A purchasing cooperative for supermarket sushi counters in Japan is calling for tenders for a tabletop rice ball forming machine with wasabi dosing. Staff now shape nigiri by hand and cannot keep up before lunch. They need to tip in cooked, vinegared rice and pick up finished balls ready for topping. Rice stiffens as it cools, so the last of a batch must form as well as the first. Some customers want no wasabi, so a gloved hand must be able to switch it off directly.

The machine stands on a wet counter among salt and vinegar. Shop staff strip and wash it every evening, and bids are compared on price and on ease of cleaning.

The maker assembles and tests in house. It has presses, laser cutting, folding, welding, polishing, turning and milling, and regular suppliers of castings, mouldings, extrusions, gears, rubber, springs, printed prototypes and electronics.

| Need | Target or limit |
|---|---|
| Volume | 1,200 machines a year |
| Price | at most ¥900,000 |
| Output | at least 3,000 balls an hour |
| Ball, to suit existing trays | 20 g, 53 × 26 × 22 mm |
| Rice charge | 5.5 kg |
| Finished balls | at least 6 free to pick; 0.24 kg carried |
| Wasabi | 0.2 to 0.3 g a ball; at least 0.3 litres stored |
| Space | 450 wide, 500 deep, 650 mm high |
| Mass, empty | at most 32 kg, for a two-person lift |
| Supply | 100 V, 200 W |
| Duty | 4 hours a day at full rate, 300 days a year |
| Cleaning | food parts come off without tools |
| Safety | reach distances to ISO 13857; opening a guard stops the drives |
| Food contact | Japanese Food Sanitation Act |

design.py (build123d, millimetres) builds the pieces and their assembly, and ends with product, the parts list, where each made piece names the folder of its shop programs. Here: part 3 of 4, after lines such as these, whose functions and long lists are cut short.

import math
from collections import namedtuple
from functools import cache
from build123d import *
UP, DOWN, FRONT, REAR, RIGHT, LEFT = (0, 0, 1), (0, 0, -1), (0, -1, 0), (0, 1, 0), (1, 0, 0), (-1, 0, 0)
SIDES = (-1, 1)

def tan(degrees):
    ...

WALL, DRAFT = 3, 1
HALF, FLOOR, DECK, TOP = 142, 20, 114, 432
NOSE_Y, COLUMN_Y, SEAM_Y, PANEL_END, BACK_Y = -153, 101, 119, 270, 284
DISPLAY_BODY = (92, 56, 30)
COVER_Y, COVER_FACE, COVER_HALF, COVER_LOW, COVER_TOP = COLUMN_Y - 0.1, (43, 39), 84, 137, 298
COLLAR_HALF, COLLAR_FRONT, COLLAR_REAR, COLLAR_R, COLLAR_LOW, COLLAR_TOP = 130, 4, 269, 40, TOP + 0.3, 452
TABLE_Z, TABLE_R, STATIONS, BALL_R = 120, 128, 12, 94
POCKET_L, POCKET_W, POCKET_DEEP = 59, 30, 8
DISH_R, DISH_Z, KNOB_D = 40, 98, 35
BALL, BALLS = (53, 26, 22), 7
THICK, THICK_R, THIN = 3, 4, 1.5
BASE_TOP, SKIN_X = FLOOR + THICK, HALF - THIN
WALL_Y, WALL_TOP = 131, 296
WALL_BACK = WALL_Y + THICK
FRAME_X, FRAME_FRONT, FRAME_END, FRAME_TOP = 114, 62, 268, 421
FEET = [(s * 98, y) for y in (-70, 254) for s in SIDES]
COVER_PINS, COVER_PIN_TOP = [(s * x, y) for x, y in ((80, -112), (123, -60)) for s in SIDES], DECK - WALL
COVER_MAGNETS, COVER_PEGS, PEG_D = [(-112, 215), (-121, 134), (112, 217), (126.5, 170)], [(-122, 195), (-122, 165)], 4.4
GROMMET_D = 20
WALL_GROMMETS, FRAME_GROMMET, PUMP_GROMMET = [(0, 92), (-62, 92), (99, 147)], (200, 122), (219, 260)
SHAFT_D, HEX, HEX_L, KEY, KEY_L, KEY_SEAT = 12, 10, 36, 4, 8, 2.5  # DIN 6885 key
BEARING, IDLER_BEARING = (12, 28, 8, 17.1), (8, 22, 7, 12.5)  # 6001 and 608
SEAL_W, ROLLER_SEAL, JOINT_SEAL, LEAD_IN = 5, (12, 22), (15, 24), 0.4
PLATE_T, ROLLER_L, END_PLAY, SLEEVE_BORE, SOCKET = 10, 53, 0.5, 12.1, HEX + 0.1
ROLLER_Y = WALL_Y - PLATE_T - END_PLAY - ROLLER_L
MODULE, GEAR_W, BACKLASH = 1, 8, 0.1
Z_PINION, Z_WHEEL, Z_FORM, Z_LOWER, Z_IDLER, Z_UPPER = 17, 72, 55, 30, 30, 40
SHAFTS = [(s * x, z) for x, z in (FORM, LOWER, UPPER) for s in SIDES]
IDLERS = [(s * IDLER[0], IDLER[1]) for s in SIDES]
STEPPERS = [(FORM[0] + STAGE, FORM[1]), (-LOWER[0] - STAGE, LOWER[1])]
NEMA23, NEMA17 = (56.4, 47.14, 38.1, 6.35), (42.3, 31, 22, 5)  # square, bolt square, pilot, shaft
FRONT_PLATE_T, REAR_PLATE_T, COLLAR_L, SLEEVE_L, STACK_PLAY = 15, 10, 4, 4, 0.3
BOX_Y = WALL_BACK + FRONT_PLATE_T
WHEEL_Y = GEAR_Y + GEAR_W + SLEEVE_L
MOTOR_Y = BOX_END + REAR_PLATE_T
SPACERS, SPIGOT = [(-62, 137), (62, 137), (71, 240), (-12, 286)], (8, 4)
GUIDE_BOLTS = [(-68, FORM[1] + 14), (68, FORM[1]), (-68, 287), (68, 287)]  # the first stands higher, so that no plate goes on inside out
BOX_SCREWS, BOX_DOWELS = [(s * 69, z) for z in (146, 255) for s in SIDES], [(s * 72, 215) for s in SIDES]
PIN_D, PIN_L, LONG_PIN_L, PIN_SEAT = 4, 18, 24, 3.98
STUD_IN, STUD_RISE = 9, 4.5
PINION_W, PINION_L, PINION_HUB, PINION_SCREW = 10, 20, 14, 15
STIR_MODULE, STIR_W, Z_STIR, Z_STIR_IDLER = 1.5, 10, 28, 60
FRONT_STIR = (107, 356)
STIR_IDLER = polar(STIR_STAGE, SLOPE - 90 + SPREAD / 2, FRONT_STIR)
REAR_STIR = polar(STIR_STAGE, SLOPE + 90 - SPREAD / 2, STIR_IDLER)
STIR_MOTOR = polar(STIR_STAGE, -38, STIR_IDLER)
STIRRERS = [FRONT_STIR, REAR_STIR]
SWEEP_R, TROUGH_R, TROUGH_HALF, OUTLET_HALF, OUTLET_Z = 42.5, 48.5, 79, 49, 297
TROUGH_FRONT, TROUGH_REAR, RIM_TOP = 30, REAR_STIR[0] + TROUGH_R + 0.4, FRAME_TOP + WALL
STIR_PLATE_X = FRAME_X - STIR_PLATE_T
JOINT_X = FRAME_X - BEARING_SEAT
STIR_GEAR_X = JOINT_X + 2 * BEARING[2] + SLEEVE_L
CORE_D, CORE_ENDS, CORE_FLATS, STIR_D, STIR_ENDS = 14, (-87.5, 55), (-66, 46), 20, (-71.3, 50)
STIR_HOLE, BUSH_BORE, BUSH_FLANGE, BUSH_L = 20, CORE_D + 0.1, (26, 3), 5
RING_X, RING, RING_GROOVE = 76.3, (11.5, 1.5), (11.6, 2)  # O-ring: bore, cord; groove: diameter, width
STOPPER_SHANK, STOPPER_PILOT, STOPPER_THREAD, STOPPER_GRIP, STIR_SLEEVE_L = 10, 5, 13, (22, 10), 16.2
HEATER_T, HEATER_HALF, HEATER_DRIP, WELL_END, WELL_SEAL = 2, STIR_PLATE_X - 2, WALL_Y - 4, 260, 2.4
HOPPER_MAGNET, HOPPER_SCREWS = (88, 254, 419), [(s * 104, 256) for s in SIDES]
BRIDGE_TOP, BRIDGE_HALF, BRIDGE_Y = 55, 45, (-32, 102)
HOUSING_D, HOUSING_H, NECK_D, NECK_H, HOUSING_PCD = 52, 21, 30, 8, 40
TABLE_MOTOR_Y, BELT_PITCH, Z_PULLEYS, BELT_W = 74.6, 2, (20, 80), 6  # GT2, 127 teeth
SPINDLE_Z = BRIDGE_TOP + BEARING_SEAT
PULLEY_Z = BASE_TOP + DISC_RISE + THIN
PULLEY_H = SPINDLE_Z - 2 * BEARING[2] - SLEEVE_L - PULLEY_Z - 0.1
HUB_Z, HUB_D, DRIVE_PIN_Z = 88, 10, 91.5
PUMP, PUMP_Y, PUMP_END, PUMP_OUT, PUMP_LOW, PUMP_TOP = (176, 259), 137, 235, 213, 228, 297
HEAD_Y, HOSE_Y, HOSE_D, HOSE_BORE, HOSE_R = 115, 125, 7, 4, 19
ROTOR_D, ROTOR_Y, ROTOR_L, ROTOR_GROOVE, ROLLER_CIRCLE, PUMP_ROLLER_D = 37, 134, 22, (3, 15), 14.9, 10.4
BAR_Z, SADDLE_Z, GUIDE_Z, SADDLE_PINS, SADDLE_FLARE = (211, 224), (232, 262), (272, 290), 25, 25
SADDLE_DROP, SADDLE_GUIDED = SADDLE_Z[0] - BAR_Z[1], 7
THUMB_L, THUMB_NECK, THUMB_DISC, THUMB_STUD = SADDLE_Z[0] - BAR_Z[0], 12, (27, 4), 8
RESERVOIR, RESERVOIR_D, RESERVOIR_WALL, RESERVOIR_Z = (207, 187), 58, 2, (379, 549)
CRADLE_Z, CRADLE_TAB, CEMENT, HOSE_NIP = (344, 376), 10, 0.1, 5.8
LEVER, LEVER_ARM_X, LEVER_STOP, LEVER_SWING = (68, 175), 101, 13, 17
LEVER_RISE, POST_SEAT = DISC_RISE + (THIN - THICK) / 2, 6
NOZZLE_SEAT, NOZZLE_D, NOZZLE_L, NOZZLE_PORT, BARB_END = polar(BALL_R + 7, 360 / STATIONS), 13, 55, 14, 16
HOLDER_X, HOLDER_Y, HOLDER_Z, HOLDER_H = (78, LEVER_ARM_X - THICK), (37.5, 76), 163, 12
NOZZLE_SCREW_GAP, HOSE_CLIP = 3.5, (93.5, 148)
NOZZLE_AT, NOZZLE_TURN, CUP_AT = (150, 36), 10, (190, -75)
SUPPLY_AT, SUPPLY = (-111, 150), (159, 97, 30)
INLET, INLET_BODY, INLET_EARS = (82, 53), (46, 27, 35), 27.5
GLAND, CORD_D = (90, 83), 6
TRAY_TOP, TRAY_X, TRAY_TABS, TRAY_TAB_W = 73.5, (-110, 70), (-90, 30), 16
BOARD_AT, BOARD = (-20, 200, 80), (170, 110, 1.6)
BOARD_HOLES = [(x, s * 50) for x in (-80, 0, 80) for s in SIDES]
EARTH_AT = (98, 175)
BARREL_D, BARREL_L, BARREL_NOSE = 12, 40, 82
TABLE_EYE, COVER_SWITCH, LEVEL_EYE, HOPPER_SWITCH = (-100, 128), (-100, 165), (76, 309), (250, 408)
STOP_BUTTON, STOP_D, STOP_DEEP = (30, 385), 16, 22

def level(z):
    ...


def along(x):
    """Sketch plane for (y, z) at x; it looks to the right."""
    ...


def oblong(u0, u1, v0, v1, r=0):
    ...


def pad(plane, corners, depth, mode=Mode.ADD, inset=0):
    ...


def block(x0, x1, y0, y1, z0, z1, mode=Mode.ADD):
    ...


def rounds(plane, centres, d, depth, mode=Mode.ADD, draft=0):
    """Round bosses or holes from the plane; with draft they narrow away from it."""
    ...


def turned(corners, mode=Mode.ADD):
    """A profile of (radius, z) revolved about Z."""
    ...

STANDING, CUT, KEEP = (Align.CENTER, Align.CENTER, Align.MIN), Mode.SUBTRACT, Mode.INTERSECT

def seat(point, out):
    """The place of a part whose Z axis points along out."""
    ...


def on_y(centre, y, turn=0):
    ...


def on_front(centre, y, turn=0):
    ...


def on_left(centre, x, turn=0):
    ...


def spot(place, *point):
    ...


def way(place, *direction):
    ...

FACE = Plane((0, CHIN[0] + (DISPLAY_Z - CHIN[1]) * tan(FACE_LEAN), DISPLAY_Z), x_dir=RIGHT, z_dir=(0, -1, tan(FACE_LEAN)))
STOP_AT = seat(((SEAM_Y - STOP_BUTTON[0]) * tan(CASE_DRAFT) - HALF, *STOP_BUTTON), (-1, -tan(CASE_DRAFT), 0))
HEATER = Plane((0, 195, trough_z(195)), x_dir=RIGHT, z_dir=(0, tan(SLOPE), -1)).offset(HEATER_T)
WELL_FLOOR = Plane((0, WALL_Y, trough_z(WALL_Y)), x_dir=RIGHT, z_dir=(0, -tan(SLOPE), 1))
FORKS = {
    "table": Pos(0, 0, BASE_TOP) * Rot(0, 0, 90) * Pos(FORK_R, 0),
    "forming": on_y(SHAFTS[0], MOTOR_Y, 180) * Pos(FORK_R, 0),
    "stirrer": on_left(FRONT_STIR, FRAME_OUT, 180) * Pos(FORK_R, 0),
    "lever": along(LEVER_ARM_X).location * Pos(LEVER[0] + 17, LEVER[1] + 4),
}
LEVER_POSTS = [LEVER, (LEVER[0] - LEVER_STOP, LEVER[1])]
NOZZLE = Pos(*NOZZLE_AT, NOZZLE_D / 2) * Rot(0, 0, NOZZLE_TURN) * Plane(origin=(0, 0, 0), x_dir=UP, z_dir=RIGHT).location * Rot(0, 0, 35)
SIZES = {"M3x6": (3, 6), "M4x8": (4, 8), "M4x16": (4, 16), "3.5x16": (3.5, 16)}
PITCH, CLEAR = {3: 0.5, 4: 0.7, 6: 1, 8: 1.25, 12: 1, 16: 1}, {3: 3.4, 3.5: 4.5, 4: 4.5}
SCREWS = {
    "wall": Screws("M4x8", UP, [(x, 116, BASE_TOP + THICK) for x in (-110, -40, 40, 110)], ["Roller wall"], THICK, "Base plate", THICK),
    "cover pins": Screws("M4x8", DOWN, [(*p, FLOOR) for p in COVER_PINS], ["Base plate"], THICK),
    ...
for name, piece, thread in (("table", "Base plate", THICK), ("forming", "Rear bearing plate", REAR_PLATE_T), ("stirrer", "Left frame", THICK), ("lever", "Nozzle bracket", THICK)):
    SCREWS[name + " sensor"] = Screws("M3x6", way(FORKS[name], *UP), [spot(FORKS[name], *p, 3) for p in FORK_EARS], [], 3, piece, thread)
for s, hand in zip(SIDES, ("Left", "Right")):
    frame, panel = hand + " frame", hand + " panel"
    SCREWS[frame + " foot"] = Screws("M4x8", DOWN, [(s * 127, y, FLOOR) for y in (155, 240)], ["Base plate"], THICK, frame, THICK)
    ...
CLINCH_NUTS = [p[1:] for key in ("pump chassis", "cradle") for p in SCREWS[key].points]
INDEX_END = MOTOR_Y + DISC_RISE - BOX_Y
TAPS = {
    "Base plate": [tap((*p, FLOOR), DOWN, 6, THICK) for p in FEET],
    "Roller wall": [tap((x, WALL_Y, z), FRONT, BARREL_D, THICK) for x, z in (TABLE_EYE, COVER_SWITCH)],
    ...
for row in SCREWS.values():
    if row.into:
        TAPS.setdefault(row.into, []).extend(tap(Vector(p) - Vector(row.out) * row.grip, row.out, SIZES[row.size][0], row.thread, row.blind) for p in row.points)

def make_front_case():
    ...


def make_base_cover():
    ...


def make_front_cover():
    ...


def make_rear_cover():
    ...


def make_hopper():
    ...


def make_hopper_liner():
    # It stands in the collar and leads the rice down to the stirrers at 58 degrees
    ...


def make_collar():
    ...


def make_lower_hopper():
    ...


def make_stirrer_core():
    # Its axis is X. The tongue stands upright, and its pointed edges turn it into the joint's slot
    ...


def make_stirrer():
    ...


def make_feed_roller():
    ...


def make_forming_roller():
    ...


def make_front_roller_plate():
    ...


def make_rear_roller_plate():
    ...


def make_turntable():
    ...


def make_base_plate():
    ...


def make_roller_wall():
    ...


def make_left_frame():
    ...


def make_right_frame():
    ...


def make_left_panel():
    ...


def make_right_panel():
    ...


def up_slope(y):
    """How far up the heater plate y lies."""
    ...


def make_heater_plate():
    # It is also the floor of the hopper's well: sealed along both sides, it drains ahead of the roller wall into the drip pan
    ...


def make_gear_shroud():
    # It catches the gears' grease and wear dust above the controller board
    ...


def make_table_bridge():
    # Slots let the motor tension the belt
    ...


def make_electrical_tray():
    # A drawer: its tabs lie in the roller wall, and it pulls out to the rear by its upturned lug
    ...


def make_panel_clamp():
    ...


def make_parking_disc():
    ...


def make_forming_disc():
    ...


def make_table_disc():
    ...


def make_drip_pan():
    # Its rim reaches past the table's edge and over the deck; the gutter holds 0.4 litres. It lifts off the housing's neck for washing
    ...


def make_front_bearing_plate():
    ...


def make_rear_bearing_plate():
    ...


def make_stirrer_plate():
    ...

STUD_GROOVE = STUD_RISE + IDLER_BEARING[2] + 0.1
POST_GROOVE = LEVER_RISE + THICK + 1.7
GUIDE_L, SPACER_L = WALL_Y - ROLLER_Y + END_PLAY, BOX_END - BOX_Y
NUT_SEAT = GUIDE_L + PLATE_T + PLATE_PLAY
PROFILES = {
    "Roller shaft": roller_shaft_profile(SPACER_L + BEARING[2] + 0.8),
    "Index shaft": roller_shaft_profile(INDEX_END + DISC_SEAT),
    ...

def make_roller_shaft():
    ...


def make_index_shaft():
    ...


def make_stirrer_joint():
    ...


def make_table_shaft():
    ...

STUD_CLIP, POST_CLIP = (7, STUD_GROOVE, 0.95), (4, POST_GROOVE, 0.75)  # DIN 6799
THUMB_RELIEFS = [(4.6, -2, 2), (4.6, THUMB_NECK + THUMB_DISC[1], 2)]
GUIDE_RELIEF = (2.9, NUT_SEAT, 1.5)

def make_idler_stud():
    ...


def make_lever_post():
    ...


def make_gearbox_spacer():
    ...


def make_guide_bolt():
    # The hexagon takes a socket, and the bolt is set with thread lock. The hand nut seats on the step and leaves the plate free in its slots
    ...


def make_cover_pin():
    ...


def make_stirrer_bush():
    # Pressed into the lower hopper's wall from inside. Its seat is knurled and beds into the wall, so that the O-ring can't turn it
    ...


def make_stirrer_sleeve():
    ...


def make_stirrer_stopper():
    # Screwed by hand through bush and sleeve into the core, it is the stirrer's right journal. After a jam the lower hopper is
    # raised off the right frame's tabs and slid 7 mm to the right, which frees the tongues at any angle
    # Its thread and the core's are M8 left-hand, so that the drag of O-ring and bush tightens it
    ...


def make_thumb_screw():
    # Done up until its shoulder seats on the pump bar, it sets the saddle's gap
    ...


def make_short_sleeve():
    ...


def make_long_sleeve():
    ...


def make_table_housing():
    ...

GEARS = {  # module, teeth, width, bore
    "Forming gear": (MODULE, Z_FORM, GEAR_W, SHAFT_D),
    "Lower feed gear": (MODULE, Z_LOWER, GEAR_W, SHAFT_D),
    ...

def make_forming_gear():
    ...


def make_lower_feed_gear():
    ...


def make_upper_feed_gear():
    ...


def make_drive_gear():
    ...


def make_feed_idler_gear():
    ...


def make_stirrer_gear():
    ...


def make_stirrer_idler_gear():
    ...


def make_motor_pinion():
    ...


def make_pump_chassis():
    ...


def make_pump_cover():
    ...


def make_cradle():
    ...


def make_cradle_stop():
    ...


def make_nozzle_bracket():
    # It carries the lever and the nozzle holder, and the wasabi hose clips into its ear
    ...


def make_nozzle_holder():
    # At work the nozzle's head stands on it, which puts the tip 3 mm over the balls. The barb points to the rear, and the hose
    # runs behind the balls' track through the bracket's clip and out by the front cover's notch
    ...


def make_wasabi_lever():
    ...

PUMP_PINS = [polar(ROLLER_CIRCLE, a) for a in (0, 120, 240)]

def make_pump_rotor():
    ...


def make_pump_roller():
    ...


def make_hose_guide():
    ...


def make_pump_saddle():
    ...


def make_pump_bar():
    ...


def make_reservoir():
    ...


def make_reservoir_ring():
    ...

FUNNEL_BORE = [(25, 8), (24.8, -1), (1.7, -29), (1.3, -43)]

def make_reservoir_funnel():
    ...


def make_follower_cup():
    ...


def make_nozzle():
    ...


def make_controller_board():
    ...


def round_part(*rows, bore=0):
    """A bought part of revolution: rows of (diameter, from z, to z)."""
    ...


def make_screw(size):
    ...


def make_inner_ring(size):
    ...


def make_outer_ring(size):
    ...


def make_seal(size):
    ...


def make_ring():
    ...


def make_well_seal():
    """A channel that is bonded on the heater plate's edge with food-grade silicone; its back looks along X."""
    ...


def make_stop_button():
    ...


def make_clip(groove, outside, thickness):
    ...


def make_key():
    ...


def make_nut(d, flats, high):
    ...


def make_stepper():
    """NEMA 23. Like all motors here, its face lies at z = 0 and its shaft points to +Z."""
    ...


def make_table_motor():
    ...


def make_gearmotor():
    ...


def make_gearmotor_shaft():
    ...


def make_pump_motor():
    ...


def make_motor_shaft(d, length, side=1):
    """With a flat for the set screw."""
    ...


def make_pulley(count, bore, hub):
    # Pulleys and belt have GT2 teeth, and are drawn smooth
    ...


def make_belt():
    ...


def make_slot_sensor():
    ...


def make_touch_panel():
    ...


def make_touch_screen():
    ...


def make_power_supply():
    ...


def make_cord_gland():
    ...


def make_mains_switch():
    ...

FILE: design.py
def make_heater_pad():
    with BuildPart() as heater:
        pad(Plane.XY, oblong(-65, 65, -40, 40, 4), 1.5)
        block(50, 65, -30, -10, 0, 6)  # lead patch
    return heater.part


def make_table_knob():
    with BuildPart() as knob:
        with BuildSketch(level(5)) as lobes:
            Circle(KNOB_D / 2)
            with PolarLocations(KNOB_D / 2 + 4, 6):
                Circle(6, mode=CUT)
            fillet(lobes.vertices(), 3)
        extrude(amount=9)
        fillet(knob.edges().group_by(Axis.Z)[-1], 2)
        rounds(Plane.XY, [(0, 0)], 17, 5)
        rounds(Plane.XY, [(0, 0)], 6, 14, CUT)
        rounds(Plane.XY, [(0, 0)], 6.6, 2.5, CUT)
        rounds(level(11), [(0, 0)], 10, 3, CUT)
    return knob.part


def make_thumb_knob():
    with BuildPart() as knob:
        turned([(3, 0), (14.5, 0, 1), (14.5, 12, 3), (0, 12), (0, THUMB_STUD + 1), (3, THUMB_STUD + 1)])
    return knob.part


def make_rice_ball():
    with BuildPart() as ball:
        Box(*BALL, align=STANDING)
        fillet(ball.edges(), 10.8)
    return ball.part


def make_hose_coupler():
    half = [(4.5, 1.5), (2.2, 1.5), (2.2, 4.5), (2.6, 4.5), (2, 8.5), (1.4, 8.5)]
    with BuildPart() as coupler:
        turned(half + [(r, -z) for r, z in half[::-1]])
    return coupler.part


def hose(path):
    start = Plane(path @ 0, z_dir=path % 0)
    outer, inner = [Solid.sweep(Face(Wire.make_circle(d / 2, start)), path) for d in (HOSE_D, HOSE_BORE)]
    mouths = [Face(outer.faces().sort_by_distance(path @ t).filter_by(GeomType.PLANE)[0].outer_wire(), [inner.faces().sort_by_distance(path @ t).filter_by(GeomType.PLANE)[0].outer_wire()]) for t in (0, 1)]
    return Solid(Shell([*mouths, *(face for body in (outer, inner) for face in body.faces().filter_by(GeomType.PLANE, reverse=True))]))


COUPLER = seat((156, 28, 156), (-0.15, -0.85, -0.5))
NOZZLE_BARB = NOZZLE * seat((BARB_END - 8.5, 0, NOZZLE_PORT), RIGHT)


def make_pump_hose():
    # Each roller squeezes the hose shut against the saddle; it is drawn round there too
    (x, z), top, barb = PUMP, GUIDE_Z[1] + 1, RESERVOIR_Z[0] + FUNNEL_BORE[-1][1]
    down, up = [(x + s * HOSE_R, HOSE_Y) for s in (1, -1)]
    with BuildLine() as path:
        Line((*RESERVOIR, barb + 9), (*RESERVOIR, barb - 1))
        Spline((*RESERVOIR, barb - 1), (204, 170, 313), (198, 140, 306), (*down, top), tangents=(DOWN, DOWN), tangent_scalars=(1, 1))
        Line((*down, top), (*down, z))
        ThreePointArc((*down, z), (x, HOSE_Y, z - HOSE_R), (*up, z))
        Line((*up, z), (*up, PUMP_TOP))
        bow = TangentArc((*up, PUMP_TOP), (165, 102, PUMP_TOP), tangent=UP)
        Spline(bow @ 1, (167, 101, 246), (167, 93, 190), (163, 64, 168), spot(COUPLER, 0, 0, -9), tangents=(DOWN, way(COUPLER, *UP)), tangent_scalars=(1, 1))
        Line(spot(COUPLER, 0, 0, -9), spot(COUPLER, 0, 0, -1.5))
    return hose(path.wire())


def make_delivery_hose():
    with BuildLine() as path:
        Line(spot(COUPLER, 0, 0, 1.5), spot(COUPLER, 0, 0, 9))
        Spline(spot(COUPLER, 0, 0, 9), (151, 6, 120), (157, 13, 56), spot(NOZZLE_BARB, 0, 0, 9), tangents=(way(COUPLER, *UP), way(NOZZLE_BARB, *DOWN)), tangent_scalars=(1, 1))
        Line(spot(NOZZLE_BARB, 0, 0, 9), spot(NOZZLE_BARB, 0, 0, 1.5))
    return hose(path.wire())


# ---- How far each gear is turned, so that its teeth meet the gaps of its mate
def meshed(mate, mate_teeth, place, count):
    x, y, _ = Plane(mate).to_local_coords(place.position)
    toward_mate = Plane(place).to_local_coords(mate.position)
    turn = math.degrees(math.atan2(toward_mate.Y, toward_mate.X)) - 180 / count + math.degrees(math.atan2(y, x)) * mate_teeth / count
    return place * Rot(0, 0, turn % (360 / count))


SHAFT_AT = [on_y(centre, BOX_Y) for centre in SHAFTS]
STUD_AT = [on_y(centre, BOX_Y) for centre in IDLERS] + [on_left(STIR_IDLER, FRAME_X)]
JOINT_AT = [on_left(centre, JOINT_X) for centre in STIRRERS]
IDLER_AT = [meshed(SHAFT_AT[2], Z_LOWER, STUD_AT[0], Z_IDLER)]
IDLER_AT += [meshed(IDLER_AT[0], Z_IDLER, STUD_AT[1], Z_IDLER), meshed(JOINT_AT[1], Z_STIR, STUD_AT[2], Z_STIR_IDLER)]
for k, idler, count in ((3, 1, Z_LOWER), (4, 0, Z_UPPER), (5, 1, Z_UPPER)):
    SHAFT_AT[k] = meshed(IDLER_AT[idler], Z_IDLER, SHAFT_AT[k], count)
PINION_AT = [meshed(SHAFT_AT[k], Z_WHEEL, on_y(centre, WHEEL_Y - 1), Z_PINION) for k, centre in zip((1, 2), STEPPERS)]
GEARMOTOR_AT = meshed(IDLER_AT[2], Z_STIR_IDLER, on_left(STIR_MOTOR, JOINT_X), Z_STIR)
SPINDLE_AT, ROTOR_AT, HEAD_AT = Pos(0, 0, SPINDLE_Z), on_front(PUMP, ROTOR_Y, 90), on_front(PUMP, PUMP_Y)
TABLE_MOTOR_AT, PUMP_MOTOR_AT = Pos(0, TABLE_MOTOR_Y, BRIDGE_TOP) * Rot(180, 0, 0), on_front(PUMP, PUMP_Y + THIN)
STEPPER_AT = [on_front(p, MOTOR_Y, turn) for p, turn in zip(STEPPERS, (-90, 0))]
NOZZLE_SCREW_AT, THUMB_SCREW_AT = seat((NOZZLE_SEAT[0], HOLDER_Y[0] - NOZZLE_SCREW_GAP, HOLDER_Z), FRONT), seat((PUMP[0], HOSE_Y, BAR_Z[0]), DOWN)
POST_AT = [along(LEVER_ARM_X).location * Pos(*p) for p in LEVER_POSTS]
BARRELS = {  # nose, lock nut
    "Table sensor": (seat((TABLE_EYE[0], COLUMN_Y + 1, TABLE_EYE[1]), FRONT), on_y(TABLE_EYE, WALL_BACK)),
    "Cover switch": (seat((COVER_SWITCH[0], COLUMN_Y + 1, COVER_SWITCH[1]), FRONT), on_y(COVER_SWITCH, WALL_BACK)),
    "Level emitter": (seat((-BARREL_NOSE, *LEVEL_EYE), RIGHT), seat((-FRAME_X, *LEVEL_EYE), RIGHT)),
    "Level receiver": (seat((BARREL_NOSE, *LEVEL_EYE), LEFT), seat((FRAME_X, *LEVEL_EYE), LEFT)),
    "Hopper switch": (seat((BARREL_NOSE, *HOPPER_SWITCH), LEFT), seat((FRAME_X, *HOPPER_SWITCH), LEFT)),
}


def rise(z):
    return Pos(0, 0, z)


BEARINGS_AT = [at * rise(z) for at in SHAFT_AT for z in (-BEARING[2], SPACER_L)] + [at * rise(z) for at in JOINT_AT for z in (0, BEARING[2])] + [SPINDLE_AT * rise(-k * BEARING[2]) for k in (1, 2)]
STIR_GEARS_AT = [at * rise(STIR_GEAR_X - JOINT_X) for at in (*JOINT_AT, GEARMOTOR_AT)]
WHEELS_AT = [SHAFT_AT[k] * rise(WHEEL_Y - BOX_Y) for k in (1, 2)]
KEYS_AT = [at * rise(COLLAR_L) for at in SHAFT_AT] + WHEELS_AT + [at * rise(STIR_W - KEY_L) for at in STIR_GEARS_AT] + [rise(PULLEY_Z + 0.5)]
SLEEVES_AT = [at * rise(z) for at in WHEELS_AT for z in (-SLEEVE_L, GEAR_W)] + [at * rise(-SLEEVE_L) for at in STIR_GEARS_AT[:2]] + [rise(PULLEY_Z + PULLEY_H)]
SET_SCREWS_AT = [at * seat((NEMA23[3] / 2 + 3.5, 0, PINION_SCREW), RIGHT) for at in PINION_AT] + [seat((NEMA17[3] / 2 + 3.5, TABLE_MOTOR_Y, PULLEY_Z + 3.5), RIGHT), ROTOR_AT * seat((-7.5, 0, sum(ROTOR_GROOVE) / 2), LEFT)]
GROMMETS_AT = [on_y(p, WALL_Y) for p in WALL_GROMMETS] + [seat((s * FRAME_X, *FRAME_GROMMET), (s, 0, 0)) for s in SIDES] + [seat((x, *PUMP_GROMMET), RIGHT) for x in (SKIN_X, FRAME_X)]
MAGNETS_AT = [on_y(p, COLUMN_Y) for p in COVER_MAGNETS] + [on_front(p, COVER_Y) for p in (*COVER_MAGNETS, COVER_SWITCH)]

BUSHES_AT = [seat((s * (TROUGH_HALF - WALL - (RIM_TOP - z + BUSH_FLANGE[0] / 2) * tan(DRAFT)), y, z), (s, 0, 0)) for s in SIDES for y, z in STIRRERS]
STOPPERS_AT = [seat((CORE_ENDS[1], *p), RIGHT) for p in STIRRERS]
WASHERS_AT = [STIR_GEARS_AT[0] * rise(STIR_W + THIN), STIR_GEARS_AT[1] * rise(STIR_W + THIN), STIR_GEARS_AT[2] * rise(STIR_W), SHAFT_AT[0] * rise(INDEX_END + THIN), rise(PULLEY_Z - 2 * THIN)]
WELL_SEALS_AT = [WELL_FLOOR.location * Pos(x, up_slope(WELL_END) / 2) * Rot(0, 0, turn) for x, turn in ((-HEATER_HALF, 180), (FRAME_X - 2, 0))]
CLINCHES_AT = [*(("Right panel", seat((SKIN_X, *p), LEFT)) for p in CLINCH_NUTS), *(("Pump chassis", Pos(*p) * rise(2 * THIN)) for p in SCREWS["pump cover"].points),
               *((hand + " panel", seat((*p, TOP - THIN), DOWN)) for hand, p in zip(("Left", "Right"), HOPPER_SCREWS))]


def screws_at(size):
    return [seat(p, row.out) for row in SCREWS.values() if row.size == size for p in row.points]


def copies(part, places):
    return [place * part for place in places]


if __name__ == "__main__":
    assembly = Compound(children=[
        Location() * make_base_plate(),  # Base plate-1
        Location() * make_roller_wall(),  # Roller wall-1
        Location() * make_left_frame(),  # Left frame-1
        Location() * make_right_frame(),  # Right frame-1
        Location() * make_left_panel(),  # Left panel-1
        Location() * make_right_panel(),  # Right panel-1
        Location() * make_heater_plate(),  # Heater plate-1
        *copies(make_well_seal(), WELL_SEALS_AT),  # Well seal
        Location() * make_front_case(),  # Front case-1
        Location() * make_front_cover(),  # Front cover-1
        Location() * make_base_cover(),  # Base cover-1
        Location() * make_rear_cover(),  # Rear cover-1
        *copies(make_cover_pin(), [Pos(*p, BASE_TOP) for p in COVER_PINS]),  # Cover pin
        *copies(round_part((26, -FLOOR, -12), (30, -12, 0), (6, 0, 8)), [Pos(*p, FLOOR) for p in FEET]),  # Foot
        *copies(make_nut(6, 10, 5.2), [Pos(*p, BASE_TOP) for p in FEET]),  # Foot nut
        *copies(round_part((10, 0, 3)), MAGNETS_AT),  # Magnet
        Location() * make_hopper(),  # Hopper-1
        Location() * make_collar(),  # Collar-1
        Location() * make_hopper_liner(),  # Hopper liner-1
        *copies(round_part((4, -30, 0), (8, 0, 6), (16, 6, 9.5)), [Pos(*p, COLLAR_TOP + WALL) for p in HOPPER_SCREWS]),  # Hopper screw
        Pos(*HOPPER_MAGNET) * round_part((10, 0, 3), bore=4),  # Hopper magnet-1
        Location() * make_lower_hopper(),  # Lower hopper-1
        Pos(0, *FRONT_STIR) * make_stirrer(),  # Front stirrer-1
        Pos(0, *REAR_STIR) * make_stirrer(),  # Rear stirrer-1
        *copies(make_stirrer_core(), [Pos(0, *p) for p in STIRRERS]),  # Stirrer core
        *copies(make_stirrer_bush(), BUSHES_AT),  # Stirrer bush
        *copies(make_stirrer_sleeve(), STOPPERS_AT),  # Stirrer sleeve
        *copies(make_stirrer_stopper(), STOPPERS_AT),  # Stirrer stopper
        *copies(make_ring(), [seat((s * RING_X, *p), RIGHT) for s in SIDES for p in STIRRERS]),  # O-ring
        Location() * make_stirrer_plate(),  # Stirrer plate-1
        *copies(make_stirrer_joint(), JOINT_AT),  # Stirrer joint
        *copies(make_stirrer_gear(), STIR_GEARS_AT),  # Stirrer gear
        IDLER_AT[2] * rise(COLLAR_L) * make_stirrer_idler_gear(),  # Stirrer idler gear-1
        STIR_GEARS_AT[0] * rise(STIR_W) * make_parking_disc(),  # Parking disc-1
        STIR_GEARS_AT[1] * rise(STIR_W) * round_part((18, 0, THIN), bore=SLEEVE_BORE),  # Shim-1
        *copies(round_part((16, 0, THIN), bore=4.3), WASHERS_AT),  # End washer
        on_left(STIR_MOTOR, STIR_PLATE_X) * make_gearmotor(),  # Stirrer motor-1
        GEARMOTOR_AT * rise(STIR_PLATE_X - JOINT_X) * make_gearmotor_shaft(),  # Stirrer motor shaft-1
        Location() * make_front_bearing_plate(),  # Front bearing plate-1
        Location() * make_rear_bearing_plate(),  # Rear bearing plate-1
        *copies(make_gearbox_spacer(), [on_y(p, BOX_Y) for p in SPACERS]),  # Gearbox spacer
        Location() * make_gear_shroud(),  # Gear shroud-1
        SHAFT_AT[0] * make_index_shaft(),  # Index shaft-1
        *copies(make_roller_shaft(), SHAFT_AT[1:]),  # Roller shaft
        *copies(make_forming_gear(), KEYS_AT[0:2]),  # Forming gear
        *copies(make_lower_feed_gear(), KEYS_AT[2:4]),  # Lower feed gear
        *copies(make_upper_feed_gear(), KEYS_AT[4:6]),  # Upper feed gear
        *copies(make_drive_gear(), WHEELS_AT),  # Drive gear
        *copies(make_feed_idler_gear(), [at * rise(COLLAR_L) for at in IDLER_AT[:2]]),  # Feed idler gear
        *copies(make_idler_stud(), STUD_AT),  # Idler stud
        *copies(make_motor_pinion(), PINION_AT),  # Motor pinion
        *copies(make_short_sleeve(), SLEEVES_AT),  # Short sleeve
        *copies(make_long_sleeve(), [KEYS_AT[k] * rise(GEAR_W) for k in (0, 3, 4, 5)]),  # Long sleeve
        *copies(make_key(), KEYS_AT),  # Key
        SHAFT_AT[0] * rise(INDEX_END) * make_forming_disc(),  # Forming disc-1
        *copies(make_stepper(), STEPPER_AT),  # Roller motor
        *copies(make_motor_shaft(NEMA23[3], 21), [at * rise(MOTOR_Y - WHEEL_Y + 1) * Rot(180, 0, 0) for at in PINION_AT]),  # Roller motor shaft
        *copies(make_inner_ring(BEARING), BEARINGS_AT),  # Bearing inner ring
        *copies(make_outer_ring(BEARING), BEARINGS_AT),  # Bearing outer ring
        *copies(make_inner_ring(IDLER_BEARING), [at * rise(STUD_RISE) for at in STUD_AT]),  # Idler bearing inner ring
        *copies(make_outer_ring(IDLER_BEARING), [at * rise(STUD_RISE) for at in STUD_AT]),  # Idler bearing outer ring
        *copies(make_clip(STUD_CLIP[0], 14, 0.9), [at * rise(STUD_GROOVE) for at in STUD_AT]),  # Idler clip
        *copies(make_seal(ROLLER_SEAL), [on_y(p, WALL_BACK) for p in SHAFTS]),  # Roller seal
        *copies(make_seal(JOINT_SEAL), [*(on_left(p, STIR_PLATE_X) for p in STIRRERS), seat((0, 0, BRIDGE_TOP + HOUSING_H + NECK_H), DOWN)]),  # Shaft seal
        *copies(make_guide_bolt(), [on_front(p, WALL_Y) for p in GUIDE_BOLTS]),  # Guide bolt
        Location() * make_rear_roller_plate(),  # Rear roller plate-1
        Location() * make_front_roller_plate(),  # Front roller plate-1
        *copies(round_part((8, 0, 5.2), (16, 5.2, 9.2), bore=4), [on_front(p, WALL_Y - NUT_SEAT) for p in GUIDE_BOLTS]),  # Knurled nut
        *copies(make_forming_roller(), [at * rise(ROLLER_Y - BOX_Y) for at in SHAFT_AT[:2]]),  # Forming roller
        *copies(make_feed_roller(), [at * rise(ROLLER_Y - BOX_Y) for at in SHAFT_AT[2:]]),  # Feed roller
        Location() * make_table_bridge(),  # Table bridge-1
        rise(BRIDGE_TOP) * make_table_housing(),  # Table housing-1
        SPINDLE_AT * make_table_shaft(),  # Table shaft-1
        rise(PULLEY_Z - THIN) * make_table_disc(),  # Table disc-1
        rise(PULLEY_Z) * make_pulley(Z_PULLEYS[1], SHAFT_D, 24),  # Table pulley-1
        Pos(0, TABLE_MOTOR_Y, PULLEY_Z) * make_pulley(Z_PULLEYS[0], NEMA17[3], 16),  # Motor pulley-1
        rise(PULLEY_Z + 8.2) * make_belt(),  # Belt-1
        TABLE_MOTOR_AT * make_table_motor(),  # Table motor-1
        TABLE_MOTOR_AT * make_motor_shaft(NEMA17[3], 20),  # Table motor shaft-1
        Location() * make_drip_pan(),  # Drip pan-1
        Location() * make_turntable(),  # Turntable-1
        rise(DISH_Z) * make_table_knob(),  # Table knob-1
        *copies(make_rice_ball(), [Rot(0, 0, -k * 360 / STATIONS) * Pos(BALL_R, 0, TABLE_Z - POCKET_DEEP) for k in range(BALLS)]),  # Rice ball
        Location() * make_nozzle_bracket(),  # Nozzle bracket-1
        Location() * make_nozzle_holder(),  # Nozzle holder-1
        NOZZLE_SCREW_AT * round_part((4, -10, 0), (16, 0, 3.5)),  # Nozzle screw-1
        *copies(make_lever_post(), POST_AT),  # Lever post
        POST_AT[0] * rise(LEVER_RISE) * make_wasabi_lever(),  # Wasabi lever-1
        POST_AT[0] * rise(LEVER_RISE + THICK) * round_part((10, 0, 0.5), bore=5.3),  # Wave washer-1
        POST_AT[0] * rise(POST_GROOVE - 1) * round_part((10, 0, 1), bore=5.3),  # Lever washer-1
        POST_AT[0] * rise(POST_GROOVE) * make_clip(POST_CLIP[0], 9, 0.7),  # Lever clip-1
        Location() * make_pump_chassis(),  # Pump chassis-1
        Location() * make_pump_cover(),  # Pump cover-1
        PUMP_MOTOR_AT * make_pump_motor(),  # Pump motor-1
        PUMP_MOTOR_AT * Rot(0, 0, 90) * make_motor_shaft(8, 18, -1),  # Pump motor shaft-1
        ROTOR_AT * make_pump_rotor(),  # Pump rotor-1
        *copies(make_pump_roller(), [ROTOR_AT * Pos(*p, ROTOR_GROOVE[0] + 0.2) for p in PUMP_PINS]),  # Pump roller
        *copies(round_part((PIN_D, 0, PIN_L)), [*(ROTOR_AT * Pos(*p) for p in PUMP_PINS), *(on_y(p, WALL_Y + 0.2) for p in BOX_DOWELS)]),  # Pin
        *copies(round_part((PIN_D, 0, LONG_PIN_L)), [*(Pos(PUMP[0] + s * SADDLE_PINS, HOSE_Y, SADDLE_Z[0] + SADDLE_GUIDED - LONG_PIN_L) for s in SIDES), seat((-LONG_PIN_L / 2, 0, DRIVE_PIN_Z), RIGHT)]),  # Long pin
        HEAD_AT * make_hose_guide(),  # Hose guide-1
        HEAD_AT * rise(0.3) * make_pump_saddle(),  # Pump saddle-1
        HEAD_AT * make_pump_bar(),  # Pump bar-1
        THUMB_SCREW_AT * make_thumb_screw(),  # Thumb screw-1
        THUMB_SCREW_AT * rise(THUMB_NECK + THUMB_DISC[1]) * make_thumb_knob(),  # Thumb knob-1
        Location() * make_cradle(),  # Cradle-1
        along(RESERVOIR[0] - RESERVOIR_D / 2 - THIN).location * Pos(RESERVOIR[1], CRADLE_Z[0]) * make_cradle_stop(),  # Cradle stop-1
        Pos(*RESERVOIR, RESERVOIR_Z[0]) * make_reservoir(),  # Reservoir-1
        Pos(*RESERVOIR, RESERVOIR_Z[0]) * make_reservoir_funnel(),  # Reservoir funnel-1
        Pos(*RESERVOIR, RESERVOIR_Z[1]) * make_reservoir_ring(),  # Reservoir ring-1
        Pos(*CUP_AT) * make_follower_cup(),  # Follower cup-1
        Location() * make_pump_hose(),  # Pump hose-1
        Location() * make_delivery_hose(),  # Delivery hose-1
        COUPLER * make_hose_coupler(),  # Hose coupler-1
        NOZZLE * make_nozzle(),  # Nozzle-1
        FACE.location * make_touch_panel(),  # Touch panel-1
        FACE.location * make_touch_screen(),  # Touch screen-1
        FACE.location * rise(-DISPLAY_BODY[2]) * make_panel_clamp(),  # Panel clamp-1
        STOP_AT * make_stop_button(),  # Stop button-1
        STOP_AT * round_part((20, -WALL - 5, -WALL), bore=STOP_D),  # Stop button ring-1
        Pos(*SUPPLY_AT, BASE_TOP) * make_power_supply(),  # Power supply-1
        on_y(INLET, FRAME_END) * make_mains_switch(),  # Mains switch-1
        on_y(GLAND, FRAME_END) * make_cord_gland(),  # Cord gland-1
        on_front(GLAND, FRAME_END - THICK) * make_nut(12, 18, 6),  # Gland nut-1
        Location() * make_electrical_tray(),  # Electrical tray-1
        Pos(*BOARD_AT) * make_controller_board(),  # Controller board-1
        *copies(round_part((4.2, 0, 8), bore=3), [Pos(*p[:2], TRAY_TOP - THIN) for p in SCREWS["board"].points]),  # Standoff
        *copies(round_part((5.4, -0.9, 0), (7.9, 0, 2), bore=4), [at for piece, at in CLINCHES_AT]),  # Clinch nut
        Pos(*EARTH_AT, BASE_TOP) * round_part((8, 0, 1.6), bore=4.3),  # Earth washer-1
        HEATER.location * make_heater_pad(),  # Heater pad-1
        *copies(make_slot_sensor(), FORKS.values()),  # Home sensor
        BARRELS["Table sensor"][0] * round_part((BARREL_D, -BARREL_L, 0)),  # Table sensor-1
        BARRELS["Level emitter"][0] * round_part((BARREL_D, -BARREL_L, 0)),  # Level emitter-1
        BARRELS["Level receiver"][0] * round_part((BARREL_D, -BARREL_L, 0)),  # Level receiver-1
        BARRELS["Cover switch"][0] * round_part((BARREL_D, -BARREL_L, 0)),  # Cover switch-1
        BARRELS["Hopper switch"][0] * round_part((BARREL_D, -BARREL_L, 0)),  # Hopper switch-1
        *copies(make_nut(BARREL_D, 18, 6), [nut for nose, nut in BARRELS.values()]),  # Lock nut
        *copies(round_part((GROMMET_D + 3, -1.5, 0), (GROMMET_D, 0, THICK), (GROMMET_D + 1.2, THICK, THICK + 1.5), bore=GROMMET_D - 4), GROMMETS_AT),  # Grommet
        *copies(round_part((4, -4, 0)), SET_SCREWS_AT),  # Set screw
        *copies(make_screw("M3x6"), screws_at("M3x6")),  # Screw M3x6
        *copies(make_screw("M4x8"), screws_at("M4x8")),  # Screw M4x8
        *copies(make_screw("M4x16"), screws_at("M4x16")),  # Screw M4x16
        *copies(make_screw("3.5x16"), screws_at("3.5x16")),  # Screw 3.5x16
    ])

    def named(piece, *numbers):
        return [f"{piece}-{n}" for n in numbers]

    def put(names, come=None, travel=40, **more):
        step = {"put": [names] if isinstance(names, str) else list(names), **more}
        return step | {"from": list(come), "travel": travel} if come else step

    def screw_names(key):
        size = SCREWS[key].size
        keys = [k for k, row in SCREWS.items() if row.size == size for p in row.points]
        return [f"Screw {size}-{n}" for n, k in enumerate(keys, 1) if k == key]

    def screw(*keys):
        return [put(screw_names(key), SCREWS[key].out, SIZES[SCREWS[key].size][1] + 8) for key in keys]

    def group(name, steps, come, travel=40, **more):
        return [{"group": name, "steps": steps}, put("@" + name, come, travel, **more)]

    def rings(*numbers, kind="Bearing"):
        return named(kind + " inner ring", *numbers) + named(kind + " outer ring", *numbers)

    def key(n):
        return put(f"Key-{n}", way(KEYS_AT[n - 1], *RIGHT), 5)

    def set_screw(n):
        return put(f"Set screw-{n}", way(SET_SCREWS_AT[n - 1], *UP), 14)

    def fork(name):
        return [put(f"Home sensor-{list(FORKS).index(name) + 1}", way(FORKS[name], *RIGHT), 10), *screw(name + " sensor")]

    def barrel(name):
        nose, nut = BARRELS[name]
        return [put(name + "-1", way(nose, *DOWN), BARREL_L), put(f"Lock nut-{list(BARRELS).index(name) + 1}", way(nut, *UP), 35)]

    def clinch(piece):
        return [put(f"Clinch nut-{n}", way(at, *UP), 10) for n, (host, at) in enumerate(CLINCHES_AT, 1) if host == piece]

    def idler(n, wheel):
        out = way(STUD_AT[n - 1], *UP)
        return [*group(f"idler {n}", [put(wheel), put(rings(n, kind="Idler bearing"), out)], out), put(f"Idler clip-{n}", way(STUD_AT[n - 1], *LEFT), 10)]

    SHAFT_NAMES = ["Index shaft-1", *named("Roller shaft", 1, 2, 3, 4, 5)]
    GEAR_NAMES = [f"{kind} gear-{n}" for kind in ("Forming", "Lower feed", "Upper feed") for n in (1, 2)]
    ROLLER_NAMES = named("Forming roller", 1, 2) + named("Feed roller", 1, 2, 3, 4)
    IDLER_NAMES = [*named("Feed idler gear", 1, 2), "Stirrer idler gear-1"]
    BALL_NAMES, PIN_NAMES = named("Rice ball", *range(1, BALLS + 1)), named("Cover pin", 1, 2, 3, 4)

    gearbox = [
        put("Front bearing plate-1"), put(rings(*range(1, 12, 2)), REAR), put(named("Idler stud", 1, 2), REAR), put(named("Pin", 4, 5), FRONT),
        *idler(1, IDLER_NAMES[0]), *idler(2, IDLER_NAMES[1]),
        # Each shaft is pressed in against a tube anvil, which bears on the inner ring through the empty seal bore.
        # The seals follow, greased, over a thin fitting sleeve that keeps their lips off the hexagons.
        put(SHAFT_NAMES, REAR, 100), put(named("Roller seal", *range(1, 7)), FRONT, 80), *map(key, range(1, 7)), *(put(name, REAR, 60) for name in GEAR_NAMES),
        put(named("Long sleeve", 1, 2, 3, 4) + named("Short sleeve", 1, 3), REAR, 50), key(7), key(8), put(named("Drive gear", 1, 2), REAR), put(named("Short sleeve", 2, 4), REAR),
        put(named("Gearbox spacer", 1, 2, 3, 4), REAR), *screw("spacers front"),
        *group("rear bearings", [put("Rear bearing plate-1"), put(rings(*range(2, 13, 2)), FRONT)], REAR), *screw("spacers rear"),
        put("Forming disc-1", REAR), put("End washer-4", REAR), *screw("forming disc"), *fork("forming"),
        *(step for n in (1, 2) for step in group(f"roller motor {n}", [put([f"Roller motor-{n}", f"Roller motor shaft-{n}"]), put(f"Motor pinion-{n}", FRONT), set_screw(n)], REAR)), *screw("steppers"),
        put("Gear shroud-1", DOWN, 180), *screw("shroud"),
    ]
    stirrer_drive = [
        put("Stirrer plate-1"), put(named("Shaft seal", 1, 2), RIGHT), put(rings(13, 15), LEFT), put(rings(14, 16), LEFT), put("Idler stud-3", LEFT),
        put(["Stirrer motor-1", "Stirrer motor shaft-1"], RIGHT, 50), *screw("gearmotor"), put("Left frame-1", LEFT, 50), *screw("stirrer plate"),
        put(named("Stirrer joint", 1, 2), RIGHT, 50), put(named("Short sleeve", 5, 6), LEFT), key(9), key(10), key(11), put(named("Stirrer gear", 1, 2, 3), LEFT),
        *idler(3, IDLER_NAMES[2]), put(["Parking disc-1", "Shim-1"], LEFT), put(named("End washer", 1, 2, 3), LEFT), *screw("stirrer gears"), *fork("stirrer"), *barrel("Level emitter"), put("Grommet-4", RIGHT),
    ]
    table_drive = [
        put("Table housing-1"), put("Shaft seal-3", UP), put(rings(17), DOWN), put(rings(18), DOWN), put("Table bridge-1", DOWN), *screw("housing"),
        *group("spindle", [put("Table shaft-1"), put("Long pin-3", RIGHT)], UP, 60), put("Short sleeve-7", DOWN), key(12), put("Table pulley-1", DOWN),
        *group("table motor", [put(["Table motor-1", "Table motor shaft-1"]), put("Motor pulley-1", DOWN), set_screw(3)], UP), put("Belt-1", in_place="wound"), *screw("table motor"),
        put("Table disc-1", DOWN), put("End washer-5", DOWN), *screw("table disc"),
    ]
    lever = [
        put("Nozzle bracket-1"), put(named("Lever post", 1, 2), RIGHT), put("Nozzle holder-1", LEFT), *screw("nozzle holder"), put("Nozzle screw-1", FRONT),
        put("Wasabi lever-1", RIGHT), put("Wave washer-1", RIGHT), put("Lever washer-1", RIGHT),
        put("Lever clip-1", FRONT, 5.5), *fork("lever"),
    ]
    case = [put("Front case-1"), put(named("Magnet", 1, 2, 3, 4), FRONT, 10), put(["Touch panel-1", "Touch screen-1"], FACE.z_dir), put("Panel clamp-1", -FACE.z_dir), *screw("panel clamp"),
            put("Stop button-1", way(STOP_AT, *UP)), put("Stop button ring-1", way(STOP_AT, *DOWN), 25)]
    rotor = [put("Pump rotor-1"), *(put(f"Pump roller-{n}", Vector(way(ROTOR_AT, *p, 0)).normalized(), 15) for n, p in enumerate(PUMP_PINS, 1)), put(named("Pin", 1, 2, 3), REAR)]
    pump = [
        put("Pump chassis-1"), *clinch("Pump chassis"), put(["Pump motor-1", "Pump motor shaft-1"], REAR), *screw("pump motor"), *group("rotor", rotor, FRONT), set_screw(4), put("Hose guide-1", FRONT),
        *group("saddle", [put("Pump bar-1"), put(named("Long pin", 1, 2), UP), put("Thumb screw-1", DOWN), put("Thumb knob-1", DOWN), put("Pump saddle-1", UP)], FRONT), put(screw_names("pump head"), REAR, 110),
    ]
    right_side = [put("Right panel-1"), *clinch("Right panel"), *group("cradle", [put("Cradle-1"), put("Cradle stop-1", UP)], RIGHT), *screw("cradle"),
                  *group("pump", pump, RIGHT), *screw("pump chassis"), put("Grommet-6", LEFT, 10)]
    stirrer_way = {"path": [[STIR_SLEEVE_L, 0, 0], [0, 0, 120]]}
    trough = [put("Lower hopper-1"), put(named("Stirrer bush", 1, 2), RIGHT, 15), put(named("Stirrer bush", 3, 4), LEFT, 15)]
    for n, name in enumerate(("Front stirrer", "Rear stirrer"), 1):
        trough += [*group(name.lower(), [put(f"Stirrer core-{n}"), put(name + "-1", LEFT, 150), put(f"O-ring-{n}", LEFT, 20)], None, **stirrer_way), put(f"Stirrer sleeve-{n}", UP, 90),
                   *group(f"stopper {n}", [put(f"Stirrer stopper-{n}"), put(f"O-ring-{n + 2}", LEFT, 50)], RIGHT, 50)]
    # Machine screws and set screws are ordered with a locking patch, which their standard names leave out
    order = [
        put("Base plate-1"), put(named("Foot", 1, 2, 3, 4), DOWN), put(named("Foot nut", 1, 2, 3, 4), UP),
        put("Roller wall-1", UP), *screw("wall"), put(named("Grommet", 1, 2, 3), FRONT, 10), *barrel("Table sensor"), *barrel("Cover switch"),
        put("Power supply-1", UP, 80), *screw("supply"), put("Mains switch-1", REAR), *screw("inlet"), put("Cord gland-1", REAR), put("Gland nut-1", FRONT, 15), put("Earth washer-1", UP), *screw("earth"),
        *group("tray", [put("Electrical tray-1"), put(named("Standoff", *range(1, len(BOARD_HOLES) + 1)), DOWN), put("Controller board-1", UP), *screw("board")], REAR, 150), *screw("tray"),
        *group("gearbox", gearbox, REAR, 90), *screw("gearbox"), put(named("Guide bolt", 1, 2, 3, 4), FRONT),
        *fork("table"), *group("table drive", table_drive, None, path=[[0, -8, 0], [0, -60, 25]]), *screw("bridge"),
        *group("stirrer drive", stirrer_drive, UP, 300), *screw("Left frame foot", "Left frame front"),
        *group("heater", [put("Heater plate-1"), put("Heater pad-1", HEATER.z_dir), put("Well seal-1", LEFT), put("Well seal-2", RIGHT)], RIGHT, 240), *screw("Left heater"),
        *group("right frame", [put("Right frame-1"), *barrel("Level receiver")], UP, 400), *screw("Right frame foot", "Right frame front", "Right heater"), put(named("Grommet", 5, 7), LEFT, 8), *barrel("Hopper switch"),
        *group("case", case, FRONT, 100), *screw("case"), *group("lever", lever, FRONT, 60), *screw("nozzle bracket"),
        *group("left side", [put("Left panel-1"), *clinch("Left panel")], LEFT, 60), *screw("Left panel front", "Left panel foot"), *group("right side", right_side, RIGHT, 60), *screw("Right panel front", "Right panel foot"),
        put("Pump cover-1", RIGHT, 80), *screw("pump cover"), put("Rear cover-1", REAR), *screw("Left rear", "Right rear"),
        put(PIN_NAMES, UP), *screw("cover pins"), put("Base cover-1", UP, 100),
        put("Drip pan-1", path=[[0, 0, 22], [0, -4.5, 0], [0, 0, 16.2], [0, -290, 0]]), put("Turntable-1", path=[[0, 0, 29], [0, -260, 0]]), put("Table knob-1", UP),
        put("Rear roller plate-1", FRONT, 100), *(put(name, FRONT, 70) for name in ROLLER_NAMES), put("Front roller plate-1", FRONT), put(named("Knurled nut", 1, 2, 3, 4), FRONT, 15),
        *group("front cover", [put("Front cover-1"), put(named("Magnet", 5, 6, 7, 8, 9), REAR, 10)], None, path=[[0, -7, 0], [0, 0, 4.5], [0, -160, 0]]),
        *group("lower hopper", trough, UP, 150), put("Collar-1", UP), *group("hopper", [put("Hopper-1"), put("Hopper magnet-1", DOWN), *screw("hopper magnet")], UP),
        put(named("Hopper screw", 1, 2), UP), put("Hopper liner-1", UP, 170),
        *group("reservoir", [put("Reservoir funnel-1"), put("Reservoir-1", UP), put("Reservoir ring-1", UP)], UP, 50),
        put("Pump hose-1", in_place="threaded"), put("Hose coupler-1", way(COUPLER, *UP), 12), put("Delivery hose-1", in_place="threaded"),
        put("Nozzle-1", way(NOZZLE_BARB, *DOWN), 12), put("Follower cup-1", UP), put(BALL_NAMES, UP, 12),
    ]

    ROLLER_AXES = [f"{kind} {hand}" for kind in ("forming", "lower feed", "upper feed") for hand in ("left", "right")]
    IDLER_AXES, STIRRER_AXES, MOTOR_AXES = ["left idler", "right idler", "stirrer idler"], ["front stirrer", "rear stirrer"], ["forming motor", "feed motor"]
    stacks = [["Long sleeve-1", "Forming disc-1", "End washer-4", *screw_names("forming disc")], ["Drive gear-1", "Key-7", *named("Short sleeve", 1, 2)], ["Drive gear-2", "Key-8", *named("Short sleeve", 3, 4)], ["Long sleeve-2"], ["Long sleeve-3"], ["Long sleeve-4"]]

    axes = {  # place of the axis, and what turns on it
        **{name: (SHAFT_AT[k], [SHAFT_NAMES[k], GEAR_NAMES[k], ROLLER_NAMES[k], f"Key-{k + 1}", *named("Bearing inner ring", 2 * k + 1, 2 * k + 2), *stacks[k]]) for k, name in enumerate(ROLLER_AXES)},
        **{name: (STUD_AT[k], [IDLER_NAMES[k], f"Idler bearing outer ring-{k + 1}"]) for k, name in enumerate(IDLER_AXES)},
        **{name: (PINION_AT[n - 1], [f"Roller motor shaft-{n}", f"Motor pinion-{n}", f"Set screw-{n}"]) for n, name in enumerate(MOTOR_AXES, 1)},
        **{name + " joint": (JOINT_AT[n - 1], [f"Stirrer joint-{n}", f"Stirrer gear-{n}", f"Key-{n + 8}", f"Short sleeve-{n + 4}", *named("Bearing inner ring", 2 * n + 11, 2 * n + 12), end, f"End washer-{n}", screw_names("stirrer gears")[n - 1]])
           for n, (name, end) in enumerate(zip(STIRRER_AXES, ("Parking disc-1", "Shim-1")), 1)},
        **{name: (JOINT_AT[n - 1], [f"Stirrer core-{n}", name.capitalize() + "-1", f"Stirrer sleeve-{n}", f"Stirrer stopper-{n}", *named("O-ring", n, n + 2)]) for n, name in enumerate(STIRRER_AXES, 1)},
        "stirrer motor": (GEARMOTOR_AT, ["Stirrer motor shaft-1", "Stirrer gear-3", "Key-11", "End washer-3", screw_names("stirrer gears")[2]]),
        "table": (SPINDLE_AT, ["Table shaft-1", "Turntable-1", "Table knob-1", "Table pulley-1", "Table disc-1", "End washer-5", "Long pin-3", "Key-12", "Short sleeve-7", *named("Bearing inner ring", 17, 18), *screw_names("table disc"), *BALL_NAMES]),
        "table motor": (Pos(0, TABLE_MOTOR_Y, BRIDGE_TOP), ["Table motor shaft-1", "Motor pulley-1", "Set screw-3"]),
        "pump": (ROTOR_AT, ["Pump motor shaft-1", "Pump rotor-1", "Set screw-4", *named("Pin", 1, 2, 3)]),
        **{f"pump roller {n}": (ROTOR_AT * Pos(*p), [f"Pump roller-{n}"]) for n, p in enumerate(PUMP_PINS, 1)},
        "wasabi lever": (POST_AT[0], ["Wasabi lever-1"]),
        "thumb screw": (THUMB_SCREW_AT, ["Thumb screw-1", "Thumb knob-1"]), "saddle": (THUMB_SCREW_AT, ["Pump saddle-1"]), "nozzle screw": (NOZZLE_SCREW_AT, ["Nozzle screw-1"]),
    }
    joints = {name: {"name": name, "type": "hinge", "on": "pump" if name.startswith("pump roller") else "frame", "moves": name, "at": spot(at, 0, 0, 0), "axis": way(at, *UP)} for name, (at, parts) in axes.items()}
    joints["wasabi lever"] |= {"range": [-LEVER_SWING, LEVER_SWING], "holds_by": ["Wave washer-1", "Wasabi lever-1"]}
    NOZZLE_SCREW_IN = -360 * NOZZLE_SCREW_GAP / PITCH[4]
    # These are the working ranges: both hand screws can also be turned right out of their threads
    joints["thumb screw"] |= {"type": "screw", "pitch": PITCH[6], "range": [0, 360 * SADDLE_DROP / PITCH[6]]}
    joints["saddle"] |= {"type": "slide", "range": [0, SADDLE_DROP]}
    joints["nozzle screw"] |= {"type": "screw", "pitch": PITCH[4], "range": [NOZZLE_SCREW_IN, 0]}
    meshes = [  # follower, its gear and teeth; driver, its gear and teeth
        ("forming left", GEAR_NAMES[0], Z_FORM, "forming right", GEAR_NAMES[1], Z_FORM),
        ("forming motor", "Motor pinion-1", Z_PINION, "forming right", "Drive gear-1", Z_WHEEL),
        ("feed motor", "Motor pinion-2", Z_PINION, "lower feed left", "Drive gear-2", Z_WHEEL),
        ("left idler", IDLER_NAMES[0], Z_IDLER, "lower feed left", GEAR_NAMES[2], Z_LOWER),
        ("right idler", IDLER_NAMES[1], Z_IDLER, "left idler", IDLER_NAMES[0], Z_IDLER),
        ("lower feed right", GEAR_NAMES[3], Z_LOWER, "right idler", IDLER_NAMES[1], Z_IDLER),
        ("upper feed left", GEAR_NAMES[4], Z_UPPER, "left idler", IDLER_NAMES[0], Z_IDLER),
        ("upper feed right", GEAR_NAMES[5], Z_UPPER, "right idler", IDLER_NAMES[1], Z_IDLER),
        ("stirrer idler", IDLER_NAMES[2], Z_STIR_IDLER, "rear stirrer joint", "Stirrer gear-2", Z_STIR),
        ("front stirrer joint", "Stirrer gear-1", Z_STIR, "stirrer idler", IDLER_NAMES[2], Z_STIR_IDLER),
        ("stirrer motor", "Stirrer gear-3", Z_STIR, "stirrer idler", IDLER_NAMES[2], Z_STIR_IDLER),
    ]
    seats = [plate for shaft in SHAFTS for plate in ("Front bearing plate-1", "Rear bearing plate-1")] + 4 * ["Stirrer plate-1"] + 2 * ["Table housing-1"]
    journals = [name for name in (*SHAFT_NAMES, *named("Stirrer joint", 1, 2), "Table shaft-1") for k in range(2)]
    # Inner rings are push fits, kept by a shoulder, sleeve or clip; seals grip by their rubber's oversize; hoses are stretched over barbs
    pressed = {
        "Bearing outer ring": seats, "Bearing inner ring": journals, "Idler bearing inner ring": named("Idler stud", 1, 2, 3),
        "Idler stud": 2 * ["Front bearing plate-1"] + ["Stirrer plate-1"], "Roller seal": 6 * ["Front bearing plate-1"], "Shaft seal": 2 * ["Stirrer plate-1"] + ["Table housing-1"],
        "Standoff": len(BOARD_HOLES) * ["Electrical tray-1"], "Clinch nut": [piece + "-1" for piece, at in CLINCHES_AT], "Lever post": 2 * ["Nozzle bracket-1"],
        "Pin": 3 * ["Pump rotor-1"] + 2 * ["Front bearing plate-1"], "Long pin": 2 * ["Pump bar-1"] + ["Table shaft-1"], "Stirrer bush": 4 * ["Lower hopper-1"],
        "Pump hose": ["Reservoir funnel-1"], "Hose coupler": ["Pump hose-1"], "Delivery hose": ["Hose coupler-1"], "Nozzle": ["Delivery hose-1"],
    }
    joins = [
        *([f"{piece}-{n}", other, "press"] for piece, others in pressed.items() for n, other in enumerate(others, 1)),
        # The idlers' glue is retaining compound, the reservoir's is solvent cement, and the screen comes bonded in its panel
        *([f"Idler bearing outer ring-{n}", name, "glue"] for n, name in enumerate(IDLER_NAMES, 1)), *(["Base cover-1", name, "rests"] for name in PIN_NAMES),
        *([f"Magnet-{n}", other, "glue"] for n, other in enumerate(4 * ["Front case-1"] + 5 * ["Front cover-1"], 1)),
        *([f"Magnet-{n + 4}", f"Magnet-{n}", "magnet"] for n in range(1, 5)), ["Heater pad-1", "Heater plate-1", "glue"], ["Touch screen-1", "Touch panel-1", "glue"],
        ["Reservoir-1", "Reservoir funnel-1", "glue"], ["Reservoir ring-1", "Reservoir-1", "glue"], ["Front stirrer-1", "Stirrer core-1", "overmould"], ["Rear stirrer-1", "Stirrer core-2", "overmould"],
        ["Lower hopper-1", "Left frame-1", "rests"], ["Lower hopper-1", "Right frame-1", "rests"], ["Hopper liner-1", "Collar-1", "rests"], ["Drip pan-1", "Table housing-1", "rests"],
        ["Cradle stop-1", "Cradle-1", "weld"], *([name, "Heater plate-1", "glue"] for name in named("Well seal", 1, 2)),
        ["Reservoir funnel-1", "Cradle-1", "rests"], *([name, "Turntable-1", "rests"] for name in BALL_NAMES),
    ]

    def thread(male, d, a, b):
        return {"male": male, "d": d, "pitch": PITCH[d], "from": tuple(a), "to": tuple(b)}

    def tapped(d, centres, z0, z1):
        return [thread(False, d, (*c, z0), (*c, z1)) for c in centres]

    def bought(name, finish, material, grams, threads=None, **more):
        return {"bought": name, "finish": finish, "material": material, "grams": grams, **({"threads": threads} if threads else {}), **more}

    STAINLESS, BAR, ALUMINIUM, ACETAL = "stainless steel 304", "stainless steel 303", "aluminium 6061-T6", "acetal (POM)"
    BLUE, WHITE = "#27448a plastic", "#ecebe0 plastic"
    made = [
        (STAINLESS, "stainless steel", "Base plate, Roller wall, Left frame, Right frame, Left panel, Right panel, Table bridge, Gear shroud, Panel clamp, Electrical tray, Parking disc, Forming disc, Table disc, Nozzle bracket, Wasabi lever, Pump chassis, Pump cover, Cradle, Cradle stop"),
        (BAR, "stainless steel", "Roller shaft, Index shaft, Stirrer joint, Stirrer core, Stirrer sleeve, Stirrer stopper, Table shaft, Idler stud, Guide bolt, Lever post, Thumb screw, Pump rotor, Short sleeve, Long sleeve"),
        ("alloy steel 42CrMo4", "blackened steel", ", ".join([*GEARS, "Motor pinion"])),
        (ALUMINIUM, "aluminium", "Front bearing plate, Rear bearing plate, Stirrer plate, Gearbox spacer, Table housing, Cover pin, Pump saddle, Pump bar, Nozzle holder"),
        ("aluminium 5052-H32", "aluminium", "Heater plate"),
        ("ABS", "#c6c9c3 plastic", "Front case"), ("ABS", "#aaacb0 plastic", "Front cover"), ("ABS", "#a8aba8 plastic", "Base cover"), ("ABS V0", "#d2d3ce plastic", "Rear cover"),
        ("PP", "#b9bab6 plastic", "Hopper, Hopper liner"), ("PP", BLUE, "Collar"), ("PP", "clear", "Lower hopper"), ("PP", "#8e918f plastic", "Drip pan"), (ACETAL, BLUE, "Front stirrer, Rear stirrer"),
        ("PP", WHITE, "Turntable, Feed roller, Forming roller, Nozzle"), ("ABS", WHITE, "Reservoir ring, Reservoir funnel"), ("PP", "#dde1e6 plastic", "Follower cup"),
        ("HDPE", WHITE, "Front roller plate, Rear roller plate"), (ACETAL, WHITE, "Stirrer bush, Pump roller, Hose guide"),
        ("copolyester", "clear", "Reservoir"), ("FR4", "green plastic", "Controller board"),
    ]
    pieces = {name: {"folder": name.lower().replace(" ", "_"), "material": material, "finish": finish} for material, finish, names in made for name in names.split(", ")}
    pieces["Front stirrer"]["folder"] = pieces["Rear stirrer"]["folder"] = "stirrer"
    for name, holes in TAPS.items():
        pieces[name]["threads"] = [thread(False, h.d, h.point, Vector(h.point) - Vector(h.out) * h.length) for h in holes]
    pieces["Guide bolt"]["threads"] = [thread(True, 6, (0, 0, PROFILES["Guide bolt"][0][1]), (0, 0, -2)), thread(True, 4, (0, 0, PROFILES["Guide bolt"][-1][1]), (0, 0, NUT_SEAT + GUIDE_RELIEF[2]))]
    pieces["Table shaft"]["threads"].append(thread(True, 6, (0, 0, PROFILES["Table shaft"][-1][1]), (0, 0, DISH_Z - SPINDLE_Z)))
    pieces["Stirrer stopper"]["threads"] = [thread(True, 8, (0, 0, PROFILES["Stirrer stopper"][0][1]), (0, 0, -STOPPER_PILOT - 2))]
    pieces["Thumb screw"]["threads"] = [thread(True, 6, (0, 0, PROFILES["Thumb screw"][k][1]), (0, 0, z - k * width)) for k, (d, z, width) in zip((0, -1), THUMB_RELIEFS)]
    STEPPER = "stepper motor NEMA 23, 56 x 76, 24 V, 2 A, 1.9 N m"
    TABLE_STEPPER = "stepper motor NEMA 17, 42 x 40, 24 V, 1.5 A, 0.42 N m"
    PUMP_STEPPER = "geared stepper motor NEMA 17 with planetary gearbox 10:1, 24 V, 1.2 A, 2.5 N m"
    DC_MOTOR = "DC gear motor 24 V 25 W, 60:1, 30 rpm, 6 N m, with suppression capacitor"
    PANEL = "touch panel 3 inch, green backlight, RS-232, 24 V 2 W, IP65 front with gasket"
    HOSE, M12 = "food-grade silicone hose 7 x 4", [thread(True, BARREL_D, (0, 0, 0), (0, 0, -BARREL_L))]
